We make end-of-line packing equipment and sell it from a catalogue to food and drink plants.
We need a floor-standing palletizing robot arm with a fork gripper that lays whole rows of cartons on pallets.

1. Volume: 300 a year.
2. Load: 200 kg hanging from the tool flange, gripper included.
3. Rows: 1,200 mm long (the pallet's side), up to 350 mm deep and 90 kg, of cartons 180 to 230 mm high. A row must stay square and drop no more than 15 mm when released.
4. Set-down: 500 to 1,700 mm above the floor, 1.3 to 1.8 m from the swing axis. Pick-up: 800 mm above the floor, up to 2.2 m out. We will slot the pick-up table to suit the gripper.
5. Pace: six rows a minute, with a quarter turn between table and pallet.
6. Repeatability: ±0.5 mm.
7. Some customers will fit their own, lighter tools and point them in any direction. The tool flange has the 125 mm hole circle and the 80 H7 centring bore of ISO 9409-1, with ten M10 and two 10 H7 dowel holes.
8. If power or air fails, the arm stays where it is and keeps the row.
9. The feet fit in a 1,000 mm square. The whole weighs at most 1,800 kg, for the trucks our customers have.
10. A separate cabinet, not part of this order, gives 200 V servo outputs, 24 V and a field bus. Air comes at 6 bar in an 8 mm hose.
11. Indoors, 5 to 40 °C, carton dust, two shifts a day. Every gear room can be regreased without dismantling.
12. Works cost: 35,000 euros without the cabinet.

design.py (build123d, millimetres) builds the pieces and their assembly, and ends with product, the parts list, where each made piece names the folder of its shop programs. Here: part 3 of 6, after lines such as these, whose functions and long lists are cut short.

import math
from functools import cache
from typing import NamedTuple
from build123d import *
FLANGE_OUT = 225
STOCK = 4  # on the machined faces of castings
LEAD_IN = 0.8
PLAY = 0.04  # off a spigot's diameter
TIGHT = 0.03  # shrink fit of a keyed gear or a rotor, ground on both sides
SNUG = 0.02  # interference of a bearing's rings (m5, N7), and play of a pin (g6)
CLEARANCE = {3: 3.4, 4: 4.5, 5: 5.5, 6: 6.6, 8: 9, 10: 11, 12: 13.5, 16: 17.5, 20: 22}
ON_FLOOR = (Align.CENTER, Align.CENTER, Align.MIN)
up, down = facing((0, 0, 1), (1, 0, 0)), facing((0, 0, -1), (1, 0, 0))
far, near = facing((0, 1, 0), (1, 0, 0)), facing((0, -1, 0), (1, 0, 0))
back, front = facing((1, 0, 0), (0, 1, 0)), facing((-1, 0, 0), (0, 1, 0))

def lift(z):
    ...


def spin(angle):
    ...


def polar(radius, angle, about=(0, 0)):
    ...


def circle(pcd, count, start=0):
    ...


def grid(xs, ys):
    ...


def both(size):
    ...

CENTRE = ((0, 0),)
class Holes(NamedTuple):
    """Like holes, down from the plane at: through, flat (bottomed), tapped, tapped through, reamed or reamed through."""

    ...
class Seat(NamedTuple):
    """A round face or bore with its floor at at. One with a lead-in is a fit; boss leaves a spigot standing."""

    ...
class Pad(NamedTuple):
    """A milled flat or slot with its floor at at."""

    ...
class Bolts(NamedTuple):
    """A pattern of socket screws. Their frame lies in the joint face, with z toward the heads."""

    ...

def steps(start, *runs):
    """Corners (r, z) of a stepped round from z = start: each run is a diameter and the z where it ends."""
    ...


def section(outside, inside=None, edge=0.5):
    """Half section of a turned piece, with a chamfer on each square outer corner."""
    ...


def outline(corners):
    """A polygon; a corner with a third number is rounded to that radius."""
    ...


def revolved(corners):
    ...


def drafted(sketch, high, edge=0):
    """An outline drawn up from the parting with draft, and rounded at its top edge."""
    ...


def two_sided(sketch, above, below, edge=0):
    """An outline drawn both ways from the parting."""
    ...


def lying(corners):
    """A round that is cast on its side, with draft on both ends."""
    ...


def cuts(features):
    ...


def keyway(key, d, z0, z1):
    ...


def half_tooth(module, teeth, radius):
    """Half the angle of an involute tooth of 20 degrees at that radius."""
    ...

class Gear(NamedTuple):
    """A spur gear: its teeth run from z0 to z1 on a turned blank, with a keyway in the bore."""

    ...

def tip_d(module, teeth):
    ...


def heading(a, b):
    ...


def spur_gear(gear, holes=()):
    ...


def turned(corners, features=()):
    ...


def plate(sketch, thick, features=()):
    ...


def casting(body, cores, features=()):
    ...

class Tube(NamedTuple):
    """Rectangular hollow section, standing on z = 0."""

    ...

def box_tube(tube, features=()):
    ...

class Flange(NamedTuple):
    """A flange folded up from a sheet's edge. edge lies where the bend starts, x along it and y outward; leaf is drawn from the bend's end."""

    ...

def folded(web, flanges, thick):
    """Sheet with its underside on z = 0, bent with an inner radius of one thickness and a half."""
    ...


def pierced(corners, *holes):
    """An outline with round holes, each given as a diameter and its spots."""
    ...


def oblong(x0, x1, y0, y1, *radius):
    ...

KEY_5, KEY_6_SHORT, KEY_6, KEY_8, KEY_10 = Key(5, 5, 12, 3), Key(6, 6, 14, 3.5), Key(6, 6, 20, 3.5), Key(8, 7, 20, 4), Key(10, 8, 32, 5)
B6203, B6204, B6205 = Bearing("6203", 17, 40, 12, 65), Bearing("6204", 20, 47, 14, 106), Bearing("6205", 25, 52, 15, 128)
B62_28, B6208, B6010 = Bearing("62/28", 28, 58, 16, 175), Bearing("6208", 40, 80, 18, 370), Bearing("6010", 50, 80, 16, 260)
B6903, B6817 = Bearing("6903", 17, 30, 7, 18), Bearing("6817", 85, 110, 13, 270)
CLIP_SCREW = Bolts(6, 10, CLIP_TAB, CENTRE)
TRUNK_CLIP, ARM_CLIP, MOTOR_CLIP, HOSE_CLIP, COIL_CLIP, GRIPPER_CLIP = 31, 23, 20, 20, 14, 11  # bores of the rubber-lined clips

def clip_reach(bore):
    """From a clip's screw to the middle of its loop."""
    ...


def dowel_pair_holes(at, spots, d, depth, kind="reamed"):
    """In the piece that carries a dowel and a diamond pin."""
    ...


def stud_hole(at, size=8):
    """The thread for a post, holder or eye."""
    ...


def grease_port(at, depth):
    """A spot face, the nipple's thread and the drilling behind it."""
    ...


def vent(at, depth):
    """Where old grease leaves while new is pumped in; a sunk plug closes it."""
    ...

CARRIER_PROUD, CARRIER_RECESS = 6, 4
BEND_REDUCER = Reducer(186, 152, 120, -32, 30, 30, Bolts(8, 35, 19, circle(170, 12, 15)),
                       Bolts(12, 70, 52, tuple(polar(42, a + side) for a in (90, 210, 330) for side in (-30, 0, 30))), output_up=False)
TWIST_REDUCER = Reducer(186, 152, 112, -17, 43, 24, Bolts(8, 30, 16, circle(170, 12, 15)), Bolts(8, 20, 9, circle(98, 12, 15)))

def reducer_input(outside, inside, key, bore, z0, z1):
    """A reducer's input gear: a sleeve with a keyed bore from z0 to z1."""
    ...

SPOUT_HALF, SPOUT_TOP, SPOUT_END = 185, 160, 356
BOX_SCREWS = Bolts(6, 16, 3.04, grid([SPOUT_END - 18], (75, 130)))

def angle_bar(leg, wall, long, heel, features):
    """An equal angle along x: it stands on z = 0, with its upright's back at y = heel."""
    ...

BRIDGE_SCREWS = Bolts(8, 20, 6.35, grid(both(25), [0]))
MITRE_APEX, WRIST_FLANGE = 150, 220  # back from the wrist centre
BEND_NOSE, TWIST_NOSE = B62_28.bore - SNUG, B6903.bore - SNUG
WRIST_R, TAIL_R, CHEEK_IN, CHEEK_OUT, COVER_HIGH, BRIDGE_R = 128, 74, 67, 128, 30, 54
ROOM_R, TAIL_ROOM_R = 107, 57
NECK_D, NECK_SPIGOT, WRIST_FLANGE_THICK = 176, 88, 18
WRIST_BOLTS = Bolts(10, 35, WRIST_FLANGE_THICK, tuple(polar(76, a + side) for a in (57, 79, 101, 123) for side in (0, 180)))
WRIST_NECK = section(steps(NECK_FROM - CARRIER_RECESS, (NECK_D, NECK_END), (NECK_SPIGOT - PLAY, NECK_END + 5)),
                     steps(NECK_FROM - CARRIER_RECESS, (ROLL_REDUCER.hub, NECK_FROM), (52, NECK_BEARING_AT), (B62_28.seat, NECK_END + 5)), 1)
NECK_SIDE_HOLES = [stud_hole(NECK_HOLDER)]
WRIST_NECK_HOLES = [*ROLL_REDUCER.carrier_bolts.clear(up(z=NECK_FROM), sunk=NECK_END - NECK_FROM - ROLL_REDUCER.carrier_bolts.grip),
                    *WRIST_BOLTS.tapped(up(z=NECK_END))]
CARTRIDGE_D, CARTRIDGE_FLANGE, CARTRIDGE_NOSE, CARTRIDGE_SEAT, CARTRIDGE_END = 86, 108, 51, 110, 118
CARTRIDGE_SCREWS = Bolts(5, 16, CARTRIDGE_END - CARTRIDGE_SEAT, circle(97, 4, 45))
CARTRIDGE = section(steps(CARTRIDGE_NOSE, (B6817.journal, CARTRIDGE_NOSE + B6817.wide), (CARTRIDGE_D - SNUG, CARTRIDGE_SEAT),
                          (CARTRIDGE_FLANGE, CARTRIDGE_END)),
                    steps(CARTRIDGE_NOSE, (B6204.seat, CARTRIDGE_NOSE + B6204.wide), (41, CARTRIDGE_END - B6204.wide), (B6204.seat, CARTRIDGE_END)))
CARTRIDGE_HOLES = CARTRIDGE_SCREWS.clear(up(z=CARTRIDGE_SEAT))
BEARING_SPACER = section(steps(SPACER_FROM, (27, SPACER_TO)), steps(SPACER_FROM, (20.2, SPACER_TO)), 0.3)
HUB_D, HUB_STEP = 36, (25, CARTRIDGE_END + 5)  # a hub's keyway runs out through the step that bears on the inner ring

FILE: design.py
MITRE_MODULE, BIG_MITRE, SMALL_MITRE = 3, 26, 18
MITRE_FRONT = {BIG_MITRE: 31.5, SMALL_MITRE: 19}
CHEEK_MODULE, CHEEK_PINION_TEETH, CHEEK_WHEEL_TEETH, CHEEK_Z0, CHEEK_Z1 = 2, 50, 100, 130, 146
CHEEK_PINION, CHEEK_WHEEL = (
    Gear(CHEEK_MODULE, teeth, CHEEK_Z0, CHEEK_Z1, section(steps(CARTRIDGE_END, HUB_STEP, (HUB_D, CHEEK_Z0), (tip_d(CHEEK_MODULE, teeth), CHEEK_Z1)),
            steps(CARTRIDGE_END, (B6204.journal - TIGHT, CHEEK_Z1))), KEY_6, 20)
    for teeth in (CHEEK_PINION_TEETH, CHEEK_WHEEL_TEETH))
MITRE_SHAFT_END = CHEEK_Z1 - 1
MITRE_KEY = KEY_6.seat(20, MITRE_SHAFT_END - 12)
END_WASHER_D, END_WASHER_THICK, END_SCREW, END_SCREW_LONG = 28, 3, 5, 12  # they keep the cheek gears on their shafts
END_SCREW_HEAD = 2.24 * END_SCREW  # ISO 10642
END_HOLE = Holes(up(z=MITRE_SHAFT_END), CENTRE, END_SCREW, 10, "tapped")
BEND_SEAT_AT = far(y=92)
WRIST_CARTRIDGES = [far(MITRE_APEX), near(MITRE_APEX), near()]
WRIST_COVER_SCREWS = Bolts(5, 35, 23, tuple(polar(116, a) for a in range(45, 316, 45)) + tuple(polar(64, a, (MITRE_APEX, 0)) for a in (-75, 0, 75)))
WRIST_COVERS = [far(y=CHEEK_OUT), near(y=-CHEEK_OUT)]
WRIST_CUTS = [
    *[feature for at in WRIST_COVERS for feature in (Pad(at * Pos(48, 0), 400, 300, STOCK + 1), *WRIST_COVER_SCREWS.tapped(at))],
    Seat(BEND_SEAT_AT, BEND_REDUCER.d + 3, 24),
    Seat(BEND_SEAT_AT * lift(-26), BEND_REDUCER.pilot, 26, LEAD_IN),
    *BEND_REDUCER.case_bolts.tapped(BEND_SEAT_AT),
    *[feature for at, floor in zip(WRIST_CARTRIDGES, (CARTRIDGE_NOSE - 3, CARTRIDGE_NOSE - 3, CHEEK_IN - 1)) for feature in (
        Seat(at * lift(CARTRIDGE_SEAT), CARTRIDGE_FLANGE + 3, 10), Seat(at * lift(floor), CARTRIDGE_D, CARTRIDGE_SEAT - floor, LEAD_IN),
        *CARTRIDGE_SCREWS.tapped(at * lift(CARTRIDGE_SEAT)))],
    Seat(back(WRIST_FLANGE), NECK_D + 6, STOCK + 3),
    Seat(back(WRIST_FLANGE - 8), NECK_SPIGOT, 8, LEAD_IN),
    Seat(back(MITRE_APEX + 10), 86, WRIST_FLANGE - MITRE_APEX - 18),
    Holes(back(WRIST_FLANGE), WRIST_BOLTS.spots, CLEARANCE[10], WRIST_FLANGE_THICK + 3),
    *[Pad(at * spin(90), 2 * CHEEK_IN - 2, 20, 36)
      for at in (up(WRIST_FLANGE - WRIST_FLANGE_THICK - 10, 0, BRIDGE_R + 0.5), down(WRIST_FLANGE - WRIST_FLANGE_THICK - 10, 0, -BRIDGE_R - 0.5))],
]
COVER_PORT = up(MITRE_APEX + 28, 0, COVER_HIGH - 1)  # a nipple in the far cover, a vent plug in the near one
WRIST_COVER_CUTS = [Pad(down() * Pos(48, 0), 400, 300, STOCK), *WRIST_COVER_SCREWS.clear(up(), sunk=COVER_HIGH - WRIST_COVER_SCREWS.grip),
                    *grease_port(COVER_PORT, 8)[:2]]


def keyhole(big, small):
    """The outline of a wrist cheek: a disc on the bend axis that runs out into a tail round the mitres."""
    with BuildSketch() as cheek:
        Circle(big)
        with Locations((MITRE_APEX / 2, 0)):
            SlotCenterToCenter(MITRE_APEX, 2 * small)
        fillet(cheek.vertices().filter_by(lambda v: 50 < v.X < MITRE_APEX - 10 and abs(v.Y) > 10), 30)
    return cheek.sketch


@cache
def wrist_body():
    with BuildPart() as body:
        add(far() * two_sided(keyhole(WRIST_R, TAIL_R), CHEEK_OUT + STOCK, CHEEK_OUT + STOCK))
        add(back() * spin(90) * lying(oblong(0, NECK_D / 2, WRIST_FLANGE - WRIST_FLANGE_THICK - STOCK - 1, WRIST_FLANGE + STOCK + 1)))
    return body.part


@cache
def wrist_cores():
    """The gap of the fork; the gear rooms with the bores between them."""
    with BuildPart() as gap:
        with BuildSketch(Plane.XZ):
            add(outline(oblong(-170, WRIST_FLANGE - WRIST_FLANGE_THICK - 3, -170, 170)))
            with Locations((MITRE_APEX + 50, 0)):
                SlotCenterToCenter(100, 2 * BRIDGE_R, mode=Mode.SUBTRACT)
        extrude(amount=CHEEK_IN, both=True)
        for side in (far, near):
            add(side() * lift(CARTRIDGE_SEAT + STOCK) * drafted(keyhole(ROOM_R, TAIL_ROOM_R), 50))
        add(far() * revolved(section(steps(-120, (CARTRIDGE_D - 8, 0), (BEND_REDUCER.pilot - 8, 95), (BEND_REDUCER.d - 3, 120)), edge=0)))
        add(near() * revolved(oblong(60, ROOM_R - 2, CHEEK_IN + 20, 120, 5)).split(Plane.YZ.offset(85), Keep.BOTTOM))
        add(far(MITRE_APEX) * revolved([(0, -120), (38, -120), (38, -54), (44, -48), (44, 48), (38, 54), (38, 120), (0, 120)]))
        add(back() * spin(90) * lying(oblong(0, 40, MITRE_APEX, WRIST_FLANGE + 60)))
    return [gap.part]


def make_wrist_body():
    return casting(wrist_body(), wrist_cores(), WRIST_CUTS)


@cache
def wrist_cover_body():
    with BuildPart() as body:
        with Locations((0, 0, 1 - STOCK)):
            add(drafted(keyhole(WRIST_R - 3, TAIL_R - 3), COVER_HIGH + STOCK - 1, 13))
        add(revolved([(0, COVER_HIGH - 2), (92, COVER_HIGH - 2), (76, COVER_HIGH + 4, 20), (0, COVER_HIGH + 6)]))
    return body.part


def wrist_cover_cores():
    return [lift(1 - STOCK) * two_sided(keyhole(ROOM_R, TAIL_ROOM_R), COVER_HIGH - 5, 35, 4)]


def make_wrist_cover():
    return casting(wrist_cover_body(), wrist_cover_cores(), WRIST_COVER_CUTS)


def make_wrist_neck():
    return turned(WRIST_NECK, WRIST_NECK_HOLES + NECK_SIDE_HOLES)


def make_cartridge():
    return turned(CARTRIDGE, CARTRIDGE_HOLES)


def make_bearing_spacer():
    return turned(BEARING_SPACER)


def make_cheek_pinion():
    return spur_gear(CHEEK_PINION)


def make_cheek_wheel():
    return spur_gear(CHEEK_WHEEL)


def mitre_cone(teeth):
    """Corners of a mitre blank's front face, tip cone and back cone."""
    r, lean = MITRE_MODULE * teeth / 2, MITRE_MODULE / math.sqrt(2)
    z = MITRE_FRONT[teeth]
    return [(z * (r + lean) / (r - lean), z), (r + lean, r - lean), (r - 3.5, r + 3.5)]


def mitre_gap(teeth, z):
    """A tooth gap, cut by the plane at z. Its flanks are those of the spur gear on the back cone, drawn to the apex."""
    r, root2 = MITRE_MODULE * teeth / 2, math.sqrt(2)

    def point(height, side):
        back_r = r * root2 + height
        half = (180 / teeth / root2 - half_tooth(MITRE_MODULE, teeth * root2, back_r)) * root2 + 0.1
        return polar(back_r / root2 * z / (r - height / root2), 180 / teeth + side * half)

    root, foot, tip = -1.2 * MITRE_MODULE, -0.7 * MITRE_MODULE, 1.2 * MITRE_MODULE
    with BuildSketch(Plane.XY.offset(z)) as gap:
        with BuildLine():
            for side in (1, -1):
                ThreePointArc(point(foot, side), point(0.5, side), point(tip, side))
            Polyline(point(foot, 1), point(root, 1), point(root, -1), point(foot, -1))
            Line(point(tip, 1), point(tip, -1))
        make_face()
    return gap.sketch


def mitre_gear(teeth, blank, slot):
    with BuildPart() as gap:
        loft([mitre_gap(teeth, z).face() for z in (MITRE_FRONT[teeth] - 1, MITRE_MODULE * teeth / 2 + 3.2)], ruled=True)
    with BuildPart() as gear:
        add(revolved(blank))
        with PolarLocations(0, teeth):
            add(gap.part, mode=Mode.SUBTRACT)
        add(slot, mode=Mode.SUBTRACT)
    return gear.part


def mitre_blank(teeth, runs, bores=()):
    cone = mitre_cone(teeth)
    return section(cone + steps(cone[-1][1], *runs), steps(cone[0][1], *bores) if bores else None)


MITRE_SHAFT_RUNS = ((27, CARTRIDGE_NOSE), (B6204.journal, MITRE_SHAFT_END))
PILOT_BEARING_AT = 40
BEND_MITRE = mitre_blank(BIG_MITRE, ((48, 70), (38, 72)),
                         ((36, PILOT_BEARING_AT - 1), (B6903.seat, PILOT_BEARING_AT + B6903.wide), (BEND_NOSE - TIGHT, 72)))
TWIST_MITRE = mitre_blank(SMALL_MITRE, ((32, PILOT_BEARING_AT - 2),), ((TWIST_NOSE - SNUG, PILOT_BEARING_AT - 2),))
BEND_MITRE_SHAFT, TWIST_MITRE_SHAFT = (mitre_blank(teeth, MITRE_SHAFT_RUNS) for teeth in (BIG_MITRE, SMALL_MITRE))


def make_bend_mitre():
    return mitre_gear(BIG_MITRE, BEND_MITRE, keyway(KEY_6_SHORT, B62_28.bore, 30, 73))


def make_twist_mitre():
    return mitre_gear(SMALL_MITRE, TWIST_MITRE, keyway(KEY_5, 17, 18, 40))


def make_bend_mitre_shaft():
    return mitre_gear(BIG_MITRE, BEND_MITRE_SHAFT, cuts([MITRE_KEY, END_HOLE]))


def make_twist_mitre_shaft():
    return mitre_gear(SMALL_MITRE, TWIST_MITRE_SHAFT, cuts([MITRE_KEY, END_HOLE]))


def make_bend_input():
    return turned(section(steps(66, *BEND_REDUCER.journal(BEND_SEAT_AT.position.Y, CARTRIDGE_END), (B6204.journal, MITRE_SHAFT_END))),
                  [MITRE_KEY._replace(wide=KEY_6.wide - TIGHT), END_HOLE])


def make_end_washer():
    head, hole = END_SCREW_HEAD / 2, END_SCREW / 2 + 0.5
    return turned([(hole, -END_WASHER_THICK), (END_WASHER_D / 2, -END_WASHER_THICK), (END_WASHER_D / 2, 0, 1), (head, 0), (hole, hole - head)])


def make_end_screw():
    head, shank = END_SCREW_HEAD / 2, END_SCREW / 2
    with BuildPart() as screw:
        add(revolved([(0, -END_SCREW_LONG), (shank, -END_SCREW_LONG), (shank, shank - head), (head, 0), (0, 0)]))
        with BuildSketch():
            RegularPolygon(1.5, 6, major_radius=False)
        extrude(amount=-1.9, mode=Mode.SUBTRACT)
    return screw.part


def make_twist_input():
    return reducer_input(steps(CARTRIDGE_END, HUB_STEP, (HUB_D, 146.5), *TWIST_REDUCER.journal(HAND_FACE, 200)),
                         steps(CARTRIDGE_END, (B6204.journal + SNUG, 145.5), (0, 200)), KEY_6, 20, CARTRIDGE_END, 144)


# ---------------------------------------------------------------- Tilting housing and tool flange
HAND_HALF, HAND_R, HAND_NECK_R, HAND_FLARE, HAND_FACE = 64, 72, 64, 130, 164
TWIST_SEAT = down(z=-HAND_FACE)
HAND_CARRIER = far(y=HAND_HALF - CARRIER_RECESS)
HAND_NIPPLE, HAND_VENT = up(0, -8, HAND_R), front(-HAND_R, -8)
HAND_HOLDER = near(0, -TWIST_REDUCER.d / 2, -152) * spin(205)
HAND_HOLES = [*vent(HAND_NIPPLE, 42), *vent(HAND_VENT, 42), stud_hole(HAND_HOLDER)]
HAND_CUTS = [
    Seat(far(y=HAND_HALF), 2 * HAND_R + 12, STOCK + 2),
    Seat(HAND_CARRIER, BEND_REDUCER.hub, CARRIER_RECESS, LEAD_IN),
    *BEND_REDUCER.carrier_bolts.tapped(HAND_CARRIER),
    Seat(near(y=-HAND_HALF), 2 * HAND_R + 12, STOCK + 2),
    Seat(near(y=-CARTRIDGE_NOSE), B6817.seat, B6817.wide, LEAD_IN),
    Seat(near(y=2 - CARTRIDGE_NOSE), 100, 2),
    Seat(TWIST_SEAT, TWIST_REDUCER.d + 20, STOCK + 3),
    Seat(TWIST_SEAT * lift(TWIST_REDUCER.z0 - 1), TWIST_REDUCER.pilot, 1 - TWIST_REDUCER.z0, LEAD_IN),
    Seat(down(z=-CARTRIDGE_SEAT), CARTRIDGE_FLANGE + 3, 37),
    Seat(down(z=1 - CARTRIDGE_NOSE), CARTRIDGE_D, CARTRIDGE_SEAT - CARTRIDGE_NOSE + 1, LEAD_IN),
    *CARTRIDGE_SCREWS.tapped(down(z=-CARTRIDGE_SEAT)),
    *TWIST_REDUCER.case_bolts.tapped(TWIST_SEAT),
]
# Tool face after ISO 9409-1, 125 circle: ten M10, two dowels 10 H7, centring bore 80 H7
TOOL_FLANGE_D, TOOL_BORE, TOOL_BORE_DEEP, TOOL_PCD, TOOL_DOWEL_D = 140, 80, 8, 125, 10
TOOL_FLANGE_FROM = HAND_FACE + TWIST_REDUCER.z1
TOOL_DOWELS = circle(TOOL_PCD, 2)
TOOL_BOLTS = Bolts(10, 25, 11, tuple(polar(TOOL_PCD / 2, a) for a in range(0, 360, 30) if a % 180))
TOOL_FLANGE = section(steps(TOOL_FLANGE_FROM - CARRIER_RECESS, (TOOL_FLANGE_D, FLANGE_OUT)),
                      steps(TOOL_FLANGE_FROM - CARRIER_RECESS, (TWIST_REDUCER.hub, TOOL_FLANGE_FROM), (0, FLANGE_OUT - TOOL_BORE_DEEP),
                            (TOOL_BORE, FLANGE_OUT)))  # its web shuts the reducer's grease in
TOOL_FLANGE_HOLES = [*TWIST_REDUCER.carrier_bolts.clear(up(z=TOOL_FLANGE_FROM), sunk=9), *TOOL_BOLTS.tapped(up(z=FLANGE_OUT), through=22),
                     Holes(up(z=FLANGE_OUT), TOOL_DOWELS, TOOL_DOWEL_D, 13, "reamed")]


@cache
def hand_body():
    side, face, r = HAND_HALF + STOCK, HAND_FACE + STOCK, TWIST_REDUCER.d / 2
    with BuildPart() as body:
        add(far() * spin(90) * lying(oblong(0, HAND_R, -side, side)))
        add(down() * spin(90) * lying([(0, 0), (HAND_NECK_R - 4, 0), (HAND_NECK_R, HAND_FLARE, 2), (r, HAND_FLARE + 9, 4), (r, face), (0, face)]))
    return body.part


@cache
def hand_cores():
    with BuildPart() as core:
        add(down() * revolved(section(steps(0, (62, CARTRIDGE_NOSE + 3), (77, CARTRIDGE_SEAT + 4), (103, HAND_FACE - 14), (144, HAND_FACE + 50)),
                                      edge=2)))
        add(near() * revolved(section(steps(-33, (66, HAND_HALF + 50)), edge=2)))
    return [core.part]


def make_tilting_housing():
    return casting(hand_body(), hand_cores(), HAND_CUTS + HAND_HOLES)


def make_tool_flange():
    return turned(TOOL_FLANGE, TOOL_FLANGE_HOLES)


# ---------------------------------------------------------------- Connector box and cable bridge
BOX_THICK, BOX_END, BOX_MID, BOX_HALF = BOX_SCREWS.grip, 500, 94, 56
PANEL = front(BOX_END, 0, BOX_MID)
PANEL_FACE = back(BOX_END, 0, BOX_MID)
LID_FROM, LID_LEAF = SPOUT_END + 8, 32
LID_SCREWS = Bolts(5, 10, BOX_THICK, grid((LID_FROM + 20, BOX_END - 35), both(BOX_HALF - 19)))
LID_SIDES = [near(0, -SPOUT_HALF - BOX_THICK, BOX_MID), far(0, SPOUT_HALF + BOX_THICK, BOX_MID)]
LIDS = [down(z=BOX_MID + BOX_HALF + 2.5 * BOX_THICK), up(z=BOX_MID - BOX_HALF - 2.5 * BOX_THICK)]
BULKHEAD_SPOTS, BULKHEAD_SPANS = ((-104, -12), (20, -12)), (130, 83)  # heavy-duty connectors: size 24B for power, screws 130 x 32, and 10B for signals, screws 83 x 32
BULKHEAD_SCREWS = [Bolts(4, 10, 4, grid(both(span / 2), both(16))) for span in BULKHEAD_SPANS]
SOCKET_SCREWS = BULKHEAD_SCREWS[0]._replace(spots=[(u + x, v + y) for (u, v), bolts in zip(BULKHEAD_SPOTS, BULKHEAD_SCREWS) for x, y in bolts.spots])
AIR_PORT, AIR_PORT_D = (-60, 34), 16
EARTH_WASHER = (6.1, 14, 1.3)  # its teeth bite through the paint
EARTH_SCREW = Bolts(6, 10, EARTH_WASHER[2], ((70, 36),))
BOARD_LONG, BOARD_WIDE, BOARD_THICK, BOARD_UP = 80, 70, 1.6, 10
BOARD_SCREWS = Bolts(3, 6, BOARD_THICK, grid(both(35), both(30)))
BOARD_SEAT = up(125, 0, BOX_THICK)
CELL_YS = (20, 1)
HOLDER_PEGS = [(side * 23.24, y - side * 6) for y in CELL_YS for side in (1, -1)]
PANEL_HOLES = [*SOCKET_SCREWS.clinched(down(), BOX_THICK), *BOARD_SCREWS.tapped(down(125), through=BOX_THICK),
               Holes(down(), [AIR_PORT], AIR_PORT_D, BOX_THICK, "tapped through", 1), *EARTH_SCREW.clinched(down(), BOX_THICK),
               *[hole for at in LID_SIDES for hole in LID_SCREWS.clinched(PANEL.inverse() * at, BOX_THICK)]]


def connector_panel_sheet():
    half, tab = SPOUT_HALF - 1.5 * BOX_THICK, BOX_END - 2.5 * BOX_THICK
    with BuildSketch() as web:
        Rectangle(2 * half, 2 * BOX_HALF)
        for (u, v), span in zip(BULKHEAD_SPOTS, BULKHEAD_SPANS):
            with Locations((u, -v)):
                RectangleRounded(span - 17, 35, 2, mode=Mode.SUBTRACT)
    leg = [(-BOX_HALF, 0), (BOX_HALF, 0), (BOX_HALF, tab - SPOUT_END + 34, 5), (-34, tab - SPOUT_END + 34, 5), (-34, tab - LID_FROM, 3),
           (-BOX_HALF, tab - LID_FROM)]
    holes = [(z - BOX_MID, tab - x) for x, z in BOX_SCREWS.spots]
    return web.sketch, [Flange(Pos(s * half, 0) * spin(-90 * s), -BOX_HALF, BOX_HALF,
                               pierced([(s * c[0], *c[1:]) for c in leg], (CLEARANCE[6], [(s * x, y) for x, y in holes]))) for s in (1, -1)]


def make_connector_panel():
    return casting(folded(*connector_panel_sheet(), BOX_THICK), [], PANEL_HOLES)


def box_lid_sheet():
    half = SPOUT_HALF - 0.5 * BOX_THICK
    holes = [(x, BOX_HALF - z) for x, z in LID_SCREWS.spots if z > 0]
    flanges = []
    for s in (1, -1):
        x0, x1 = sorted((s * LID_FROM, s * BOX_END))
        flanges.append(Flange(Pos(0, s * half) * spin(90 - 90 * s), x0, x1,
                              pierced([(x0, 0), (x1, 0), (x1, LID_LEAF, 5), (x0, LID_LEAF, 5)], (CLEARANCE[5], [(s * x, y) for x, y in holes]))))
    return outline(oblong(LID_FROM, BOX_END, -half, half)), flanges


def make_box_lid():
    return folded(*box_lid_sheet(), BOX_THICK)


def make_battery_board():
    return plate(pierced(oblong(*both(BOARD_LONG / 2), *both(BOARD_WIDE / 2)), (3.2, BOARD_SCREWS.spots), (2.64, HOLDER_PEGS)), BOARD_THICK)


def make_spacer(male, stud, female, flats, long):
    with BuildPart() as spacer:
        with BuildSketch():
            RegularPolygon(flats / 2, 6, major_radius=False)
        extrude(amount=long)
        with Locations((0, 0, -stud)):
            Cylinder(male / 2, stud, align=ON_FLOOR)
        with Locations((0, 0, long)):
            Hole(female / 2, 2.2 * female)
    return spacer.part


BULKHEAD_HIGH, HOOD_PLUG_LONG, GLANDS = 28, 100, (46, 36)


def make_bulkhead(k):
    """The housing with its pin insert and locking levers."""
    half, bolts = BULKHEAD_SPANS[k] / 2, BULKHEAD_SCREWS[k]
    with BuildPart() as housing:
        add(plate(outline(oblong(*both(half + 5), *both(21.5), 4)), bolts.grip, bolts.clear(up())))
        add(plate(outline(oblong(*both(half - 5), *both(21.5), 4)), BULKHEAD_HIGH))
        add(lift(-12) * plate(outline(oblong(*both(half - 11.5), *both(16), 3)), 12))
        with Locations((0, 0, 17)), GridLocations(2 * half - 31, 1, 2, 1):
            Box(10, 52, 12)
    return housing.part


def make_hood_plug(k):
    with BuildPart() as hood:
        add(drafted(outline(oblong(*both(BULKHEAD_SPANS[k] / 2 - 5), *both(21.5), 9)), 70, 6))
        add(revolved(section(steps(68, (GLANDS[k], 88), (GLANDS[k] - 4, HOOD_PLUG_LONG)), edge=2)))
    return hood.part


def make_air_union():
    """Bulkhead union, M16 x 1, for 8 mm hose at both ends."""
    return turned(section(steps(-18, (AIR_PORT_D, 0), (21, 6), (15, 22)), steps(-18, (6, 22))))


BRIDGE_THICK, BRIDGE_WIDE, BRIDGE_ENDS = BRIDGE_SCREWS.grip, 76, (-22, 258)
BRIDGE_CLIPS = [up(-clip_reach(ARM_CLIP), y, BRIDGE_THICK) for y in (243, 90)]
BRIDGE_HOLES = [hole for at in BRIDGE_CLIPS for hole in CLIP_SCREW.tapped(at, through=BRIDGE_THICK)]


def cable_bridge_outline():
    return pierced(oblong(*both(BRIDGE_WIDE / 2), *BRIDGE_ENDS, 10), (CLEARANCE[8], BRIDGE_SCREWS.spots))


def make_cable_bridge():
    return plate(cable_bridge_outline(), BRIDGE_THICK, BRIDGE_HOLES)


# ---------------------------------------------------------------- Gripper (z = 0 is the tool face; the beam lies along x, the tines point to +y)
class AirCylinder(NamedTuple):
    """ISO 15552; the front face is z = 0, the rod points to +z, the ports face +y."""

    bore: float
    stroke: float
    side: float
    long: float
    bolts: Bolts
    collar: float
    collar_long: float
    rod: float
    shoulder: float
    thread: float
    pitch: float
    thread_long: float

    @property
    def ports(self):
        return [far(0, self.side / 2, z) for z in (-END_CAP / 2, END_CAP / 2 - self.long)]


END_CAP, G_QUARTER, G_EIGHTH = 33, 13.16, 9.73
LARGE_HOSE, SMALL_HOSE = 6, 4  # to the fork and the clamp, and to the hooks
FORK_CYLINDER = AirCylinder(50, 400, 65, 506, Bolts(8, 20, 6.35, grid(both(23.25), both(23.25))), 40, 26.8, 20, 37, 16, 1.5, 32)
CLAMP_CYLINDER = AirCylinder(40, 100, 54, 205, Bolts(6, 20, 6.35, grid(both(19), both(19))), 35, 21.3, 16, 30, 12, 1.25, 24)

# Frame: a deck under the flange, two side tubes, and two bright rails between them
ADAPTER_D, ADAPTER_THICK = 220, 22
FRAME_FRONT, SIDE_X, SIDE_TUBE, TUBE_CAP_THICK = -258, 258, Tube(63.5, 76.2, 4.76, 585), 4.76
DECK_THICK, DECK_HALF, DECK_FRONT, DECK_BACK = 15.88, SIDE_X + SIDE_TUBE.wide / 2, -160, 120
DECK_TOP = -ADAPTER_THICK
DECK_BOTTOM = DECK_TOP - DECK_THICK
DECK_BOLTS, DECK_DOWELS = Bolts(12, 35, DECK_THICK, circle(190, 4, 45)), circle(190, 2, 90)
SIDE_Z = DECK_BOTTOM - SIDE_TUBE.deep / 2
SIDE_BOLTS = Bolts(6, 25, DECK_THICK, grid(both(16), (-135, -20, 95)))
TUBE_ENDS = [side(x, y, SIDE_Z) for x in (SIDE_X, -SIDE_X) for side, y in ((far, FRAME_FRONT + SIDE_TUBE.long), (near, FRAME_FRONT))]
RAIL_X, RAIL_WIDE, RAIL_HIGH, RAIL_LONG = 106, 31.75, 25.4, 710
RAIL_BOTTOM = DECK_BOTTOM - RAIL_HIGH
RAIL_SCREWS = Bolts(8, 25, DECK_THICK - 8.5, grid([0], (-140, -75, 100)))  # sunk, as the coiled hose slides over them
HANGER = Tube(38.1, 38.1, 3.175, 236)
STRIPPER_Y, STRIPPER_THICK, STRIPPER_TOP, STRIPPER_BOTTOM, BEAM_LONG = -152, 4.76, -265, -442, 1200
NUT_PLATE_LONG, NUT_PLATE_WIDE, NUT_PLATE_THICK, NUT_PLATE_SPOTS = 56, 22, 9.53, grid(both(14), [0])  # inside tubes that are too thin to tap
STRIPPER_SCREWS, STRIPPER_SCREW_Z = Bolts(8, 16, STRIPPER_THICK + HANGER.wall, NUT_PLATE_SPOTS, True), -318
OUTRIGGER, OUTRIGGER_AXIS, OUTRIGGER_CAP_THICK = Tube(44.45, 44.45, 3.175, 244), -88, 9.53
OUTRIGGER_TOP, OUTRIGGER_END = OUTRIGGER_AXIS + OUTRIGGER.deep / 2, DECK_HALF + OUTRIGGER.long + OUTRIGGER_CAP_THICK
FOOT_LEG, FOOT_WALL, FOOT_SPAN = 76.2, FORK_CYLINDER.bolts.grip, 2 * RAIL_X + RAIL_WIDE  # the angle bar of the end plate and the cylinder's feet
END_PLATE_LONG, END_PLATE_SEAT = 448, up(0, FRAME_FRONT, DECK_BOTTOM)
END_PLATE_SCREWS = Bolts(8, 20, FOOT_WALL, grid(both(RAIL_X), (24, 60)))
IO_BOX_SIZE, IO_BOX_ON_PLATE = (134, 98, 42), up(-38, 31, TUBE_CAP_THICK)
IO_BOX = TUBE_ENDS[3] * IO_BOX_ON_PLATE
IO_BOX_SCREWS = Bolts(4, 50, IO_BOX_SIZE[2], grid(both(56), (-40, -8)))
*IO_PORTS, IO_TRUNK = (down(26 * (k - 2), 36) for k in range(5))  # in its back
VALVES = up(0, 290, DECK_BOTTOM) * spin(180)
VALVE_SIZE, VALVE_PITCH = (2 * RAIL_X + 12, 80, 26), 32
VALVE_SCREWS = Bolts(5, 35, VALVE_SIZE[2], grid(both(RAIL_X), [0]))
VALVE_PORTS = [far(VALVE_PITCH / 2 * (k - 4.5), VALVE_SIZE[1] / 2, 13) for k in range(10)]

# Fork: it hangs from a yoke on two chromed shafts, which slide in four bearing blocks under the deck
POST_X, POST_TOP, BEAM_Y, BEAM_TOP = 185, -110, -220, -313
POST = Tube(63.5, 38.1, 3.175, POST_TOP - BEAM_TOP)
BEAM = Tube(44.45, 44.45, 3.175, BEAM_LONG)
TINE_BLOCK = Tube(44.45, 88.9, 3.175, 76)
TINE_XS = [side * (38.5 + 162 * k) for side in (1, -1) for k in range(4)]
TINE_TOP = BEAM_TOP - BEAM.deep - TINE_BLOCK.deep
TINE_THICK, TINE_WIDE, TINE_LONG = 9.53, 54, 465
TINE_SCREWS = Bolts(8, 25, TINE_THICK + TINE_BLOCK.wall, NUT_PLATE_SPOTS, True)
PILLOW_WIDE, PILLOW_LONG, PILLOW_BODY, PILLOW_CENTRE, PILLOW_HIGH = 101.6, 92, 70, 38.1, 71.5  # linear pillow blocks for a 1-1/4 inch shaft
PILLOW_SCREWS = Bolts(6, 25, 10.3, grid(both(44.45), both(23.8)))
FORK_SHAFT_D, FORK_SHAFT_LONG, FORK_SHAFT_X, FORK_SHAFT_Z = 31.75, 715, 175, DECK_BOTTOM - PILLOW_CENTRE
PILLOWS = [down(x, y, DECK_BOTTOM) for x, y in grid(both(FORK_SHAFT_X), (-110, 70))]
YOKE_THICK, YOKE_HALF, YOKE_BAND, YOKE_EAR, YOKE_FOOT, YOKE_SCREW_Z = 25.4, 222, (-165, -128), 27, -226, -195
YOKE_SEAT = far(y=BEAM_Y + POST.deep / 2) * spin(180)
YOKE_SUNK = 9
YOKE_SCREWS = Bolts(8, 30, YOKE_THICK - YOKE_SUNK + POST.wall, NUT_PLATE_SPOTS)
YOKE_JOINTS = [up(x, YOKE_SCREW_Z, -POST.wall) * spin(90) for x in both(POST_X)]
SHAFT_BOLTS = Bolts(12, 35, 6.4, grid(both(FORK_SHAFT_X), [FORK_SHAFT_Z]))
FORK_AXIS_Z, LOCK_NUT = RAIL_BOTTOM - 38, 8
FORK_FACE = YOKE_SEAT.position.Y + YOKE_THICK + LOCK_NUT + FORK_CYLINDER.shoulder
FORK_AT = near(0, FORK_FACE, FORK_AXIS_Z) * spin(-90)
CYLINDER_FEET = [down(0, FORK_FACE, RAIL_BOTTOM), down(0, FORK_FACE + FORK_CYLINDER.long, RAIL_BOTTOM) * spin(180)]
FOOT_BOLTS = Bolts(8, 20, FOOT_WALL, grid(both(RAIL_X), [44]))

# Clamp
SHELF_THICK, SHELF_X, SHELF_Y = CLAMP_CYLINDER.bolts.grip, (312, 447), (-91, 6)
CLAMP_X, GUIDE_X, CLAMP_Y = 414, 348, -55  # between the bars, so that the guides bear little moment
SHELF_TOP = OUTRIGGER_TOP + SHELF_THICK
GUIDE_D, GUIDE_BUSH_D, GUIDE_BUSH_LONG = 19.05, 31.75, 78.6  # a double-length ball bush, 3/4 inch

GUIDE_LONG = 265  # the rod fills its bush over the clamp's whole stroke
GUIDE_SCREWS = Bolts(5, 12, 6, circle(44, 4, 45))
CLAMP_ARM_TOP, CLAMP_ARM_THICK = -140, 12.7
CLAMP_ARM_BOLTS = Bolts(8, 25, CLAMP_ARM_THICK, ((CLAMP_X, 0), (GUIDE_X, 0)))
CLAMP_BAR, CLAMP_BAR_YS = Tube(31.75, 31.75, 3.175, 1130), (-105, 30)
COUPLER_LONG = SHELF_TOP - CLAMP_CYLINDER.shoulder - CLAMP_ARM_TOP

# The cylinders' switches: a set screw wedges each in its T-slot
REED_WIDE, REED_LONG, REED_HIGH = 5.2, 28, 6
REED_GRUB = Holes(up(0, -9, REED_HIGH), CENTRE, 3, REED_HIGH, "tapped through")

HOOK_PIVOT, HOOK_CYLINDER_PIVOT, HOOK_CYLINDER_RISE = (636, -24), (470, -44), 24
HOOK_STROKE, HOOK_CYLINDER_LONG, HOOK_ROD_SHOULDER, CLEVIS_NUT, CLEVIS_LONG = 25, 101, 23, 5, 34  # ISO 6432, bore 25
HOOK_TOP = polar(HOOK_CYLINDER_LONG + HOOK_STROKE + HOOK_ROD_SHOULDER + CLEVIS_NUT + CLEVIS_LONG, HOOK_CYLINDER_RISE, HOOK_CYLINDER_PIVOT)
HOOK_D, HOOK_LEAN, HOOK_BEND, HOOK_TOE = 11.112, 2, 20, 26
LEVER_THICK, LEVER_WIDE, LEVER_TIP, LEVER_TAIL = 15.88, 19, 16, 28
HOOK_ROOT = Pos(*HOOK_PIVOT) * spin(-HOOK_LEAN) * Pos(0, -LEVER_TAIL)
HOOK_SHANK = round(HOOK_ROOT.position.Y - TINE_TOP + HOOK_D / 2 - HOOK_BEND)
CHEEK_THICK, CHEEK_GAP, PIN_D, PIN_LONG = 3.42, 17.8, 8, 25
CHEEK_FOOT_SEAT = back(OUTRIGGER_END, OUTRIGGER_AXIS)
CHEEK_FOOT_SCREWS = Bolts(6, 20, 9.53, grid(both(11), [0]))
HOOK_PLANES = [spin(angle) * near() for angle in (0, 180)]
HOOK_CYLINDER_AT = Pos(*HOOK_CYLINDER_PIVOT) * spin(HOOK_CYLINDER_RISE) * Rot(0, 90, 0) * lift(HOOK_CYLINDER_LONG)

ADAPTER = section(steps(-ADAPTER_THICK, (ADAPTER_D, 0), (TOOL_BORE - 2 * PLAY, 6)), steps(-ADAPTER_THICK, (50, 6)), 1)
ADAPTER_HOLES = [*TOOL_BOLTS.clear(down(), sunk=ADAPTER_THICK - TOOL_BOLTS.grip),
                 Holes(down(z=DECK_TOP), TOOL_DOWELS[:1], TOOL_DOWEL_D, ADAPTER_THICK, "reamed through"),
                 *dowel_pair_holes(down(z=DECK_TOP), DECK_DOWELS, TOOL_DOWEL_D, ADAPTER_THICK, "reamed through"),
                 *DECK_BOLTS.tapped(down(z=DECK_TOP), through=ADAPTER_THICK)]
DECK_CLIPS = [up(s * (SIDE_X - clip_reach(GRIPPER_CLIP)), y, DECK_TOP) * spin(90 - 90 * s) for s in (1, -1) for y in (-70, 65)]
COIL_R, COIL_FROM, COIL_TURNS = 165, 275, 2.4  # the hose lies coiled round the flange, and winds in or out as the gripper turns
COIL_END = spin(COIL_FROM - 360 * COIL_TURNS) * up(ADAPTER_D / 2 + 12, 0, DECK_TOP)
DECK_FACE = up(z=DECK_THICK)
DECK_HOLES = [*DECK_BOLTS.clear(up()), Holes(DECK_FACE, DECK_DOWELS, TOOL_DOWEL_D, DECK_THICK, "reamed through"),
              *[hole for x in both(SIDE_X) for hole in SIDE_BOLTS.clear(up(x))],
              *[hole for x in both(RAIL_X) for hole in (Holes(up(x, 0, DECK_THICK), RAIL_SCREWS.spots, CLEARANCE[8], DECK_THICK),
                                                        RAIL_SCREWS.clear(up(x), sunk=DECK_THICK - RAIL_SCREWS.grip)[0])],
              *[hole for at in PILLOWS for hole in PILLOW_SCREWS.tapped(lift(-DECK_BOTTOM) * at, through=DECK_THICK)],
              *[hole for at in (*DECK_CLIPS, COIL_END) for hole in CLIP_SCREW.tapped(lift(-DECK_BOTTOM) * at, through=DECK_THICK)]]
RAIL_HOLES = [Holes(up(z=RAIL_HIGH), grid([0], sorted({round((at * Pos(*spot)).position.Y, 3) for spot in bolts.spots})), bolts.size, RAIL_HIGH,
                    "tapped through")
              for bolts, at in ((RAIL_SCREWS, up()), (END_PLATE_SCREWS, END_PLATE_SEAT), *((FOOT_BOLTS, foot) for foot in CYLINDER_FEET))]
RAIL_HOLES += VALVE_SCREWS._replace(spots=CENTRE).tapped(up(0, VALVES.position.Y, RAIL_HIGH))
SIDE_TUBE_HOLES = SIDE_BOLTS.tapped(near(0, -SIDE_TUBE.deep / 2, -FRAME_FRONT), through=SIDE_TUBE.wall)
HANGER_Z = DECK_BOTTOM - SIDE_TUBE.deep - HANGER.long
HANGER_HOLES = [Holes(far(0, HANGER.deep / 2, STRIPPER_SCREW_Z - HANGER_Z) * spin(90), NUT_PLATE_SPOTS, CLEARANCE[8], HANGER.wall)]
POST_HOLES = [Holes(far(0, POST.deep / 2, YOKE_SCREW_Z - BEAM_TOP) * spin(90), NUT_PLATE_SPOTS, CLEARANCE[8], POST.wall)]
END_PLATE_HOLES = END_PLATE_SCREWS.clear(up())
BOX_PLATE_HOLES = IO_BOX_SCREWS.tapped(IO_BOX_ON_PLATE, through=TUBE_CAP_THICK)
OUTRIGGER_CAP_HOLES = CHEEK_FOOT_SCREWS.tapped(up(z=OUTRIGGER_CAP_THICK), through=OUTRIGGER_CAP_THICK)
CHEEK_FOOT_HOLES = CHEEK_FOOT_SCREWS.clear(up())
YOKE_CUTS = [*(Seat(up(*spot, SHAFT_BOLTS.grip), FORK_SHAFT_D + SNUG, YOKE_THICK - SHAFT_BOLTS.grip, LEAD_IN) for spot in SHAFT_BOLTS.spots),
             *SHAFT_BOLTS.clear(up()), *(hole for at in YOKE_JOINTS for hole in YOKE_SCREWS.clear(at, sunk=YOKE_SUNK)),
             Holes(up(0, FORK_AXIS_Z, YOKE_THICK), CENTRE, FORK_CYLINDER.thread, YOKE_THICK, "tapped through", FORK_CYLINDER.pitch)]
FORK_SHAFT_HOLE = SHAFT_BOLTS._replace(spots=CENTRE).tapped(down())
TINE_BLOCK_HOLES = [Holes(near(0, -TINE_BLOCK.deep / 2, TINE_BLOCK.long / 2) * spin(90), NUT_PLATE_SPOTS, CLEARANCE[8], TINE_BLOCK.wall)]
NUT_PLATE_HOLES = TINE_SCREWS.tapped(up(z=NUT_PLATE_THICK), through=NUT_PLATE_THICK)
SHELF_HOLES = GUIDE_SCREWS.tapped(up(GUIDE_X, CLAMP_Y, SHELF_THICK), through=SHELF_THICK)
CLAMP_ARM_HOLES = CLAMP_ARM_BOLTS.clear(up(0, CLAMP_Y))
ROD_END_HOLE = CLAMP_ARM_BOLTS._replace(spots=CENTRE).tapped(down())
COUPLER_FLATS = 22.225
COUPLER_HOLES = [*ROD_END_HOLE, Holes(up(z=COUPLER_LONG), CENTRE, CLAMP_CYLINDER.thread, CLAMP_CYLINDER.thread_long + 2, "tapped",
                                      CLAMP_CYLINDER.pitch)]
HOOK_LEVER_HOLES = [Holes(up(z=LEVER_THICK), (HOOK_PIVOT, HOOK_TOP), PIN_D, LEVER_THICK, "reamed through")]
CLEVIS_WIDE, CLEVIS_DEEP, CLEVIS_FOOT, CLEVIS_END = 22.225, 15.875, 18, CLEVIS_LONG + 9
CLEVIS_SLOT = Pad(up(z=CLEVIS_FOOT) * spin(90), 2 * CLEVIS_DEEP, LEVER_THICK + 0.5, CLEVIS_END - CLEVIS_FOOT, 6.6)
CLEVIS_HOLES = [Holes(down(), CENTRE, 10, CLEVIS_FOOT, "tapped through", 1.25),
                Holes(back(CLEVIS_WIDE / 2, 0, CLEVIS_LONG), CENTRE, PIN_D, CLEVIS_WIDE, "reamed through")]
HOOK_CHEEK_HOLES, CYLINDER_LUG_HOLES = ([Holes(up(z=CHEEK_THICK), (spot,), PIN_D, CHEEK_THICK, "reamed through")]
                                        for spot in (HOOK_PIVOT, HOOK_CYLINDER_PIVOT))


def make_gripper_adapter():
    return turned(ADAPTER, ADAPTER_HOLES)


def gripper_deck_outline():
    return outline(oblong(*both(DECK_HALF), DECK_FRONT, DECK_BACK, 12))


def make_gripper_deck():
    return plate(gripper_deck_outline(), DECK_THICK, DECK_HOLES)


def make_frame_rail():
    return plate(outline(oblong(*both(RAIL_WIDE / 2), FRAME_FRONT, FRAME_FRONT + RAIL_LONG)), RAIL_HIGH, RAIL_HOLES)


FOOT_FACE_AT = near(z=RAIL_BOTTOM - FORK_AXIS_Z)
CYLINDER_FOOT_HOLES = [*FOOT_BOLTS.clear(up()), Holes(FOOT_FACE_AT, FORK_CYLINDER.bolts.spots, CLEARANCE[8], FOOT_WALL),
                       Holes(FOOT_FACE_AT, CENTRE, FORK_CYLINDER.collar + 0.5, FOOT_WALL + 1, "flat")]


def make_cylinder_foot():
    return angle_bar(FOOT_LEG, FOOT_WALL, FOOT_SPAN, 0, CYLINDER_FOOT_HOLES)


def make_side_tube():
    return box_tube(SIDE_TUBE, SIDE_TUBE_HOLES)


def cap_outline(tube):
    """It stops half a wall short of the tube's outside, which leaves a corner for the weld."""
    return outline(oblong(*both((tube.wide - tube.wall) / 2), *both((tube.deep - tube.wall) / 2), tube.corner - tube.wall / 2))


def make_tube_cap():
    return plate(cap_outline(SIDE_TUBE), TUBE_CAP_THICK)


def box_plate_outline():
    x, y = ((size - SIDE_TUBE.wall) / 2 for size in SIDE_TUBE[:2])
    left, low, _ = IO_BOX_ON_PLATE.position - Vector(IO_BOX_SIZE) / 2
    return outline([(x, y, 5), (left, y, 5), (left, low, 5), (-x, low, 5), (-x, -y, 5), (x, -y, 5)])


def make_box_plate():
    return plate(box_plate_outline(), TUBE_CAP_THICK, BOX_PLATE_HOLES)


def make_stripper_post():
    return box_tube(HANGER, HANGER_HOLES)


def make_outrigger():
    return box_tube(OUTRIGGER)


def make_outrigger_cap():
    return plate(cap_outline(OUTRIGGER), OUTRIGGER_CAP_THICK, OUTRIGGER_CAP_HOLES)


def stripper_plate_outline():
    return pierced(oblong(*both(BEAM_LONG / 2), -STRIPPER_TOP, -STRIPPER_BOTTOM, 6),
                   (CLEARANCE[STRIPPER_SCREWS.size], grid(both(SIDE_X), [x - STRIPPER_SCREW_Z for x, _ in NUT_PLATE_SPOTS])))


def make_stripper_plate():
    return plate(stripper_plate_outline(), STRIPPER_THICK)


def make_end_plate():
    return angle_bar(FOOT_LEG, FOOT_WALL, END_PLATE_LONG, 0, END_PLATE_HOLES)


def fork_yoke_outline():
    """A band with an ear for each shaft, a lug for the cylinder's rod, and a leg behind each post."""
    (low, high), ear_top = YOKE_BAND, FORK_SHAFT_Z + YOKE_EAR
    ear_in, ear_out, leg_in, leg_out = FORK_SHAFT_X - YOKE_EAR, FORK_SHAFT_X + YOKE_EAR, POST_X - POST.wide / 2, POST_X + POST.wide / 2 - 8
    half = [(20, FORK_AXIS_Z + 19, 12), (34, high, 10), (ear_in - 14, high, 14), (ear_in, ear_top, 24), (ear_out, ear_top, 24), (ear_out + 4, high, 6),
            (YOKE_HALF, high, 8), (YOKE_HALF, low, 6), (leg_out, low, 5), (leg_out, YOKE_FOOT, 10), (leg_in, YOKE_FOOT, 10), (leg_in, low, 8)]
    return outline(half + [(-c[0], *c[1:]) for c in half[::-1]])


def make_fork_yoke():
    return plate(fork_yoke_outline(), YOKE_THICK, YOKE_CUTS)


def make_fork_shaft():
    return turned(oblong(0, FORK_SHAFT_D / 2, 0, FORK_SHAFT_LONG), FORK_SHAFT_HOLE)


def make_fork_post():
    return box_tube(POST, POST_HOLES)


def make_fork_beam():
    return box_tube(BEAM)


def make_tine_block():
    return box_tube(TINE_BLOCK, TINE_BLOCK_HOLES)


def tine_outline():
    half = [(TINE_WIDE / 2, -TINE_BLOCK.wide / 2, 3), (TINE_WIDE / 2, TINE_LONG - 120), (12, TINE_LONG, 10)]
    return pierced(half + [(-c[0], *c[1:]) for c in half[::-1]], (CLEARANCE[8], TINE_SCREWS.spots))


def make_tine():
    return plate(tine_outline(), TINE_THICK)


def nut_plate_outline():
    return outline(oblong(*both(NUT_PLATE_LONG / 2), *both(NUT_PLATE_WIDE / 2), 5))


def make_nut_plate():
    return plate(nut_plate_outline(), NUT_PLATE_THICK, NUT_PLATE_HOLES)


def clamp_shelf_outline():
    c = CLAMP_CYLINDER
    return pierced(oblong(*SHELF_X, *SHELF_Y, 8), (c.collar + 0.5, [(CLAMP_X, CLAMP_Y)]), (GUIDE_D + 3, [(GUIDE_X, CLAMP_Y)]),
                   (CLEARANCE[6], [(CLAMP_X + x, CLAMP_Y + y) for x, y in c.bolts.spots]))


def make_clamp_shelf():
    return plate(clamp_shelf_outline(), SHELF_THICK, SHELF_HOLES)


def clamp_arm_outline():
    x0, x1, heel, tip = GUIDE_X - 22, CLAMP_X + 22, CLAMP_BAR_YS[0] - 22, CLAMP_BAR_YS[1] + 22
    return outline([(x0 + 35, heel, 8), (x0, CLAMP_Y - 15, 15), (x0, CLAMP_Y + 15, 15), (x0 + 35, tip, 8),
                    (x1 - 35, tip, 8), (x1, CLAMP_Y + 15, 15), (x1, CLAMP_Y - 15, 15), (x1 - 35, heel, 8)])


def make_clamp_arm():
    return plate(clamp_arm_outline(), CLAMP_ARM_THICK, CLAMP_ARM_HOLES)


def make_clamp_bar():
    return box_tube(CLAMP_BAR)


def make_guide_rod():
    return turned(oblong(0, GUIDE_D / 2, 0, GUIDE_LONG), ROD_END_HOLE)


def make_rod_coupler():
    with BuildSketch() as bar:
        RegularPolygon(COUPLER_FLATS / 2, 6, major_radius=False)
    return plate(bar.sketch, COUPLER_LONG, COUPLER_HOLES)


def make_hook():
    with BuildPart() as hook:
        with BuildLine():
            shank = Line((0, 0), (0, -HOOK_SHANK))
            heel = JernArc(shank @ 1, shank % 1, HOOK_BEND, HOOK_LEAN - 90)
            Line(heel @ 1, heel @ 1 + (heel % 1) * HOOK_TOE)
        with BuildSketch(Plane.XZ):
            Circle(HOOK_D / 2)
        sweep()
    return hook.part


def hook_lever_outline():
    arm = Pos(*HOOK_TOP) * spin(heading(HOOK_PIVOT, HOOK_TOP) - 90)
    corner = lambda at, x, y, *radius: (*tuple((at * Pos(x, y)).position)[:2], *radius)
    left, right = ([corner(HOOK_ROOT, s * LEVER_WIDE / 2, 0), corner(HOOK_ROOT, s * LEVER_WIDE / 2, LEVER_TAIL + 6, 60),
                    corner(arm, s * LEVER_TIP / 2, LEVER_TIP / 2, 7)] for s in (-1, 1))
    return outline(left + right[::-1])


def make_hook_lever():
    return plate(hook_lever_outline(), LEVER_THICK, HOOK_LEVER_HOLES)


def hook_cheek_outline():
    """A gusset on the outrigger's end, and a slim strut from it up to the hook's pivot."""
    (px, pz), root, low = HOOK_PIVOT, OUTRIGGER_END + CHEEK_FOOT_SCREWS.grip, OUTRIGGER_AXIS - 20
    return outline([(root, low), (px - 30, low, 10), (px + 14, pz + 7, 7), (px - 4, pz + 15, 7), (px - 45, low + 20, 6), (root, OUTRIGGER_AXIS + 20)])


def make_hook_cheek():
    return plate(hook_cheek_outline(), CHEEK_THICK, HOOK_CHEEK_HOLES)


def cheek_foot_outline():
    return outline(oblong(*both(OUTRIGGER.deep / 2 + 2), *both(OUTRIGGER.wide / 2), 5))


def make_cheek_foot():
    return plate(cheek_foot_outline(), CHEEK_FOOT_SCREWS.grip, CHEEK_FOOT_HOLES)


def cylinder_lug_outline():
    x, z = HOOK_CYLINDER_PIVOT
    return outline([(x - 15, OUTRIGGER_TOP), (x + 16, OUTRIGGER_TOP), (x + 7, z + 10, 7), (x - 9, z + 10, 7)])


def make_cylinder_lug():
    return plate(cylinder_lug_outline(), CHEEK_THICK, CYLINDER_LUG_HOLES)


def make_cylinder_body(c):
    with BuildPart() as body:
        with Locations((0, 0, -END_CAP / 2), (0, 0, END_CAP / 2 - c.long)):
            Box(c.side, c.side, END_CAP)
        fillet(body.edges().filter_by(Axis.Z), c.side * 0.1)
        with BuildSketch(Plane.XY.offset(-END_CAP)):
            RectangleRounded(c.side - 3, c.side - 3, c.side * 0.12)
            with PolarLocations(c.side / 2 - 1.5, 4):
                Rectangle(6, REED_WIDE, mode=Mode.SUBTRACT)  # T-slots for the sensors
                with Locations((-2, 0)):
                    Rectangle(2, REED_WIDE + 1.2, mode=Mode.SUBTRACT)
        extrude(amount=2 * END_CAP - c.long)
        add(revolved(section(steps(-c.long - 4, (c.collar, c.collar_long)))))
        add(revolved(section(steps(END_CAP - c.long, (c.bore, -END_CAP), (c.rod + 0.2, c.collar_long)), edge=0)), mode=Mode.SUBTRACT)
        add(cuts([*(Holes(at, c.bolts.spots, c.bolts.size, 16, "flat") for at in (up(), down(z=-c.long))),
                  *(Holes(at, CENTRE, G_QUARTER, 10, "flat") for at in c.ports)]), mode=Mode.SUBTRACT)
    return body.part


def make_cylinder_rod(c):
    return turned(section(steps(END_CAP - c.long + 0.1, (c.bore - 0.2, -END_CAP - c.stroke - 0.1), (c.rod, c.shoulder),
                                (c.thread, c.shoulder + c.thread_long))))


ROUND_CAP, ROUND_D, ROUND_EYE = 17, 30, 12
ROUND_END = ROUND_EYE - HOOK_CYLINDER_LONG
HOOK_PORTS = [far(0, ROUND_D / 2, z) for z in (-ROUND_CAP / 2, ROUND_END + ROUND_CAP / 2)]


def make_hook_cylinder_body():
    with BuildPart() as body:
        add(revolved(section(steps(ROUND_END, (ROUND_D, ROUND_END + ROUND_CAP), (26.5, -ROUND_CAP), (ROUND_D, 0), (22, 22)),
                             steps(ROUND_END, (0, ROUND_END + ROUND_CAP), (25, -ROUND_CAP), (10.2, 22)))))
        with BuildSketch(Plane.YZ):
            with Locations((0, -HOOK_CYLINDER_LONG)):
                Circle(ROUND_EYE)
                Rectangle(2 * ROUND_EYE, ROUND_EYE + 1, align=(Align.CENTER, Align.MIN))
                Circle(PIN_D / 2, mode=Mode.SUBTRACT)
        extrude(amount=8, both=True)
        add(cuts(Holes(at, CENTRE, G_EIGHTH, 7, "flat") for at in HOOK_PORTS), mode=Mode.SUBTRACT)
    return body.part


def make_hook_cylinder_rod():
    return turned(section(steps(ROUND_END + ROUND_CAP + 0.1, (24.8, -ROUND_CAP - HOOK_STROKE - 0.1), (10, HOOK_ROD_SHOULDER + 22))))


def make_clevis():
    return plate(outline(oblong(*both(CLEVIS_WIDE / 2), *both(CLEVIS_DEEP / 2))), CLEVIS_END, [CLEVIS_SLOT, *CLEVIS_HOLES])


def make_pivot_screw():
    """Shoulder screw, ISO 7379."""
    with BuildPart() as screw:
        add(revolved(section(steps(-PIN_LONG - 11, (6, -PIN_LONG), (PIN_D - 0.06, 0), (13, 5.5)), edge=0.3)))
        with BuildSketch(Plane.XY.offset(5.5)):
            RegularPolygon(2, 6, major_radius=False)
        extrude(amount=-3.3, mode=Mode.SUBTRACT)
    return screw.part


ELBOW_MOUTH = back(22, 0, 15)


def make_air_elbow(thread, hose):
    """Push-in elbow with a flow control."""
    with BuildPart() as elbow:
        add(revolved(section(steps(-5.5, (thread, 0), (thread + 3.5, 6), (13, 23), (7, 30)))))
        add(ELBOW_MOUTH * revolved(section(steps(-22, (12, 0)), steps(-22, (0, -10), (hose, 0)))))
    return elbow.part


def make_bearing_block():
    foot, body = PILLOW_WIDE / 2, PILLOW_BODY / 2
    half = [(foot, 0), (foot, PILLOW_SCREWS.grip), (body, PILLOW_SCREWS.grip), (body, PILLOW_HIGH - 18), (body - 18, PILLOW_HIGH)]
    with BuildPart() as block:
        with BuildSketch(Plane.XZ):
            add(pierced(half + [(-x, z) for x, z in half[::-1]], (FORK_SHAFT_D + 0.06, [(0, PILLOW_CENTRE)])))
        extrude(amount=PILLOW_LONG / 2, both=True)
        add(cuts(PILLOW_SCREWS.clear(up())), mode=Mode.SUBTRACT)
    return block.part


def make_guide_bush():
    return turned(section(steps(0, (56, GUIDE_SCREWS.grip), (GUIDE_BUSH_D, GUIDE_BUSH_LONG)), steps(0, (GUIDE_D + 0.06, GUIDE_BUSH_LONG))),
                  GUIDE_SCREWS.clear(up()))


VALVE_SUPPLY, VALVE_BUS_IN = (front(-VALVE_SIZE[0] / 2, y, 13) for y in (22, -22))
VALVE_BUS_OUT = back(VALVE_SIZE[0] / 2, 22, 13)


def make_valve_terminal():
    with BuildPart() as terminal:
        Box(*VALVE_SIZE, align=ON_FLOOR)
        with Locations((0, 0, VALVE_SIZE[2])), GridLocations(VALVE_PITCH, 1, 5, 1):
            Box(20, 74, 22, align=ON_FLOOR)
        add(cuts([*VALVE_SCREWS.clear(up()), *(Holes(at, CENTRE, LARGE_HOSE if 2 <= k < 8 else SMALL_HOSE, 12, "flat")
                                               for k, at in enumerate(VALVE_PORTS)), Holes(VALVE_SUPPLY, CENTRE, 8, 12, "flat"),
                  *(Holes(at, CENTRE, 12, 2, "flat") for at in (VALVE_BUS_IN, VALVE_BUS_OUT))]), mode=Mode.SUBTRACT)
    return terminal.part


def make_io_box():
    long, wide, high = IO_BOX_SIZE
    return plate(outline(oblong(*both(long / 2), *both(wide / 2), 4)), high,
                 [*IO_BOX_SCREWS.clear(up()), *(Holes(at, CENTRE, 12, 2, "flat") for at in (*IO_PORTS, IO_TRUNK))])
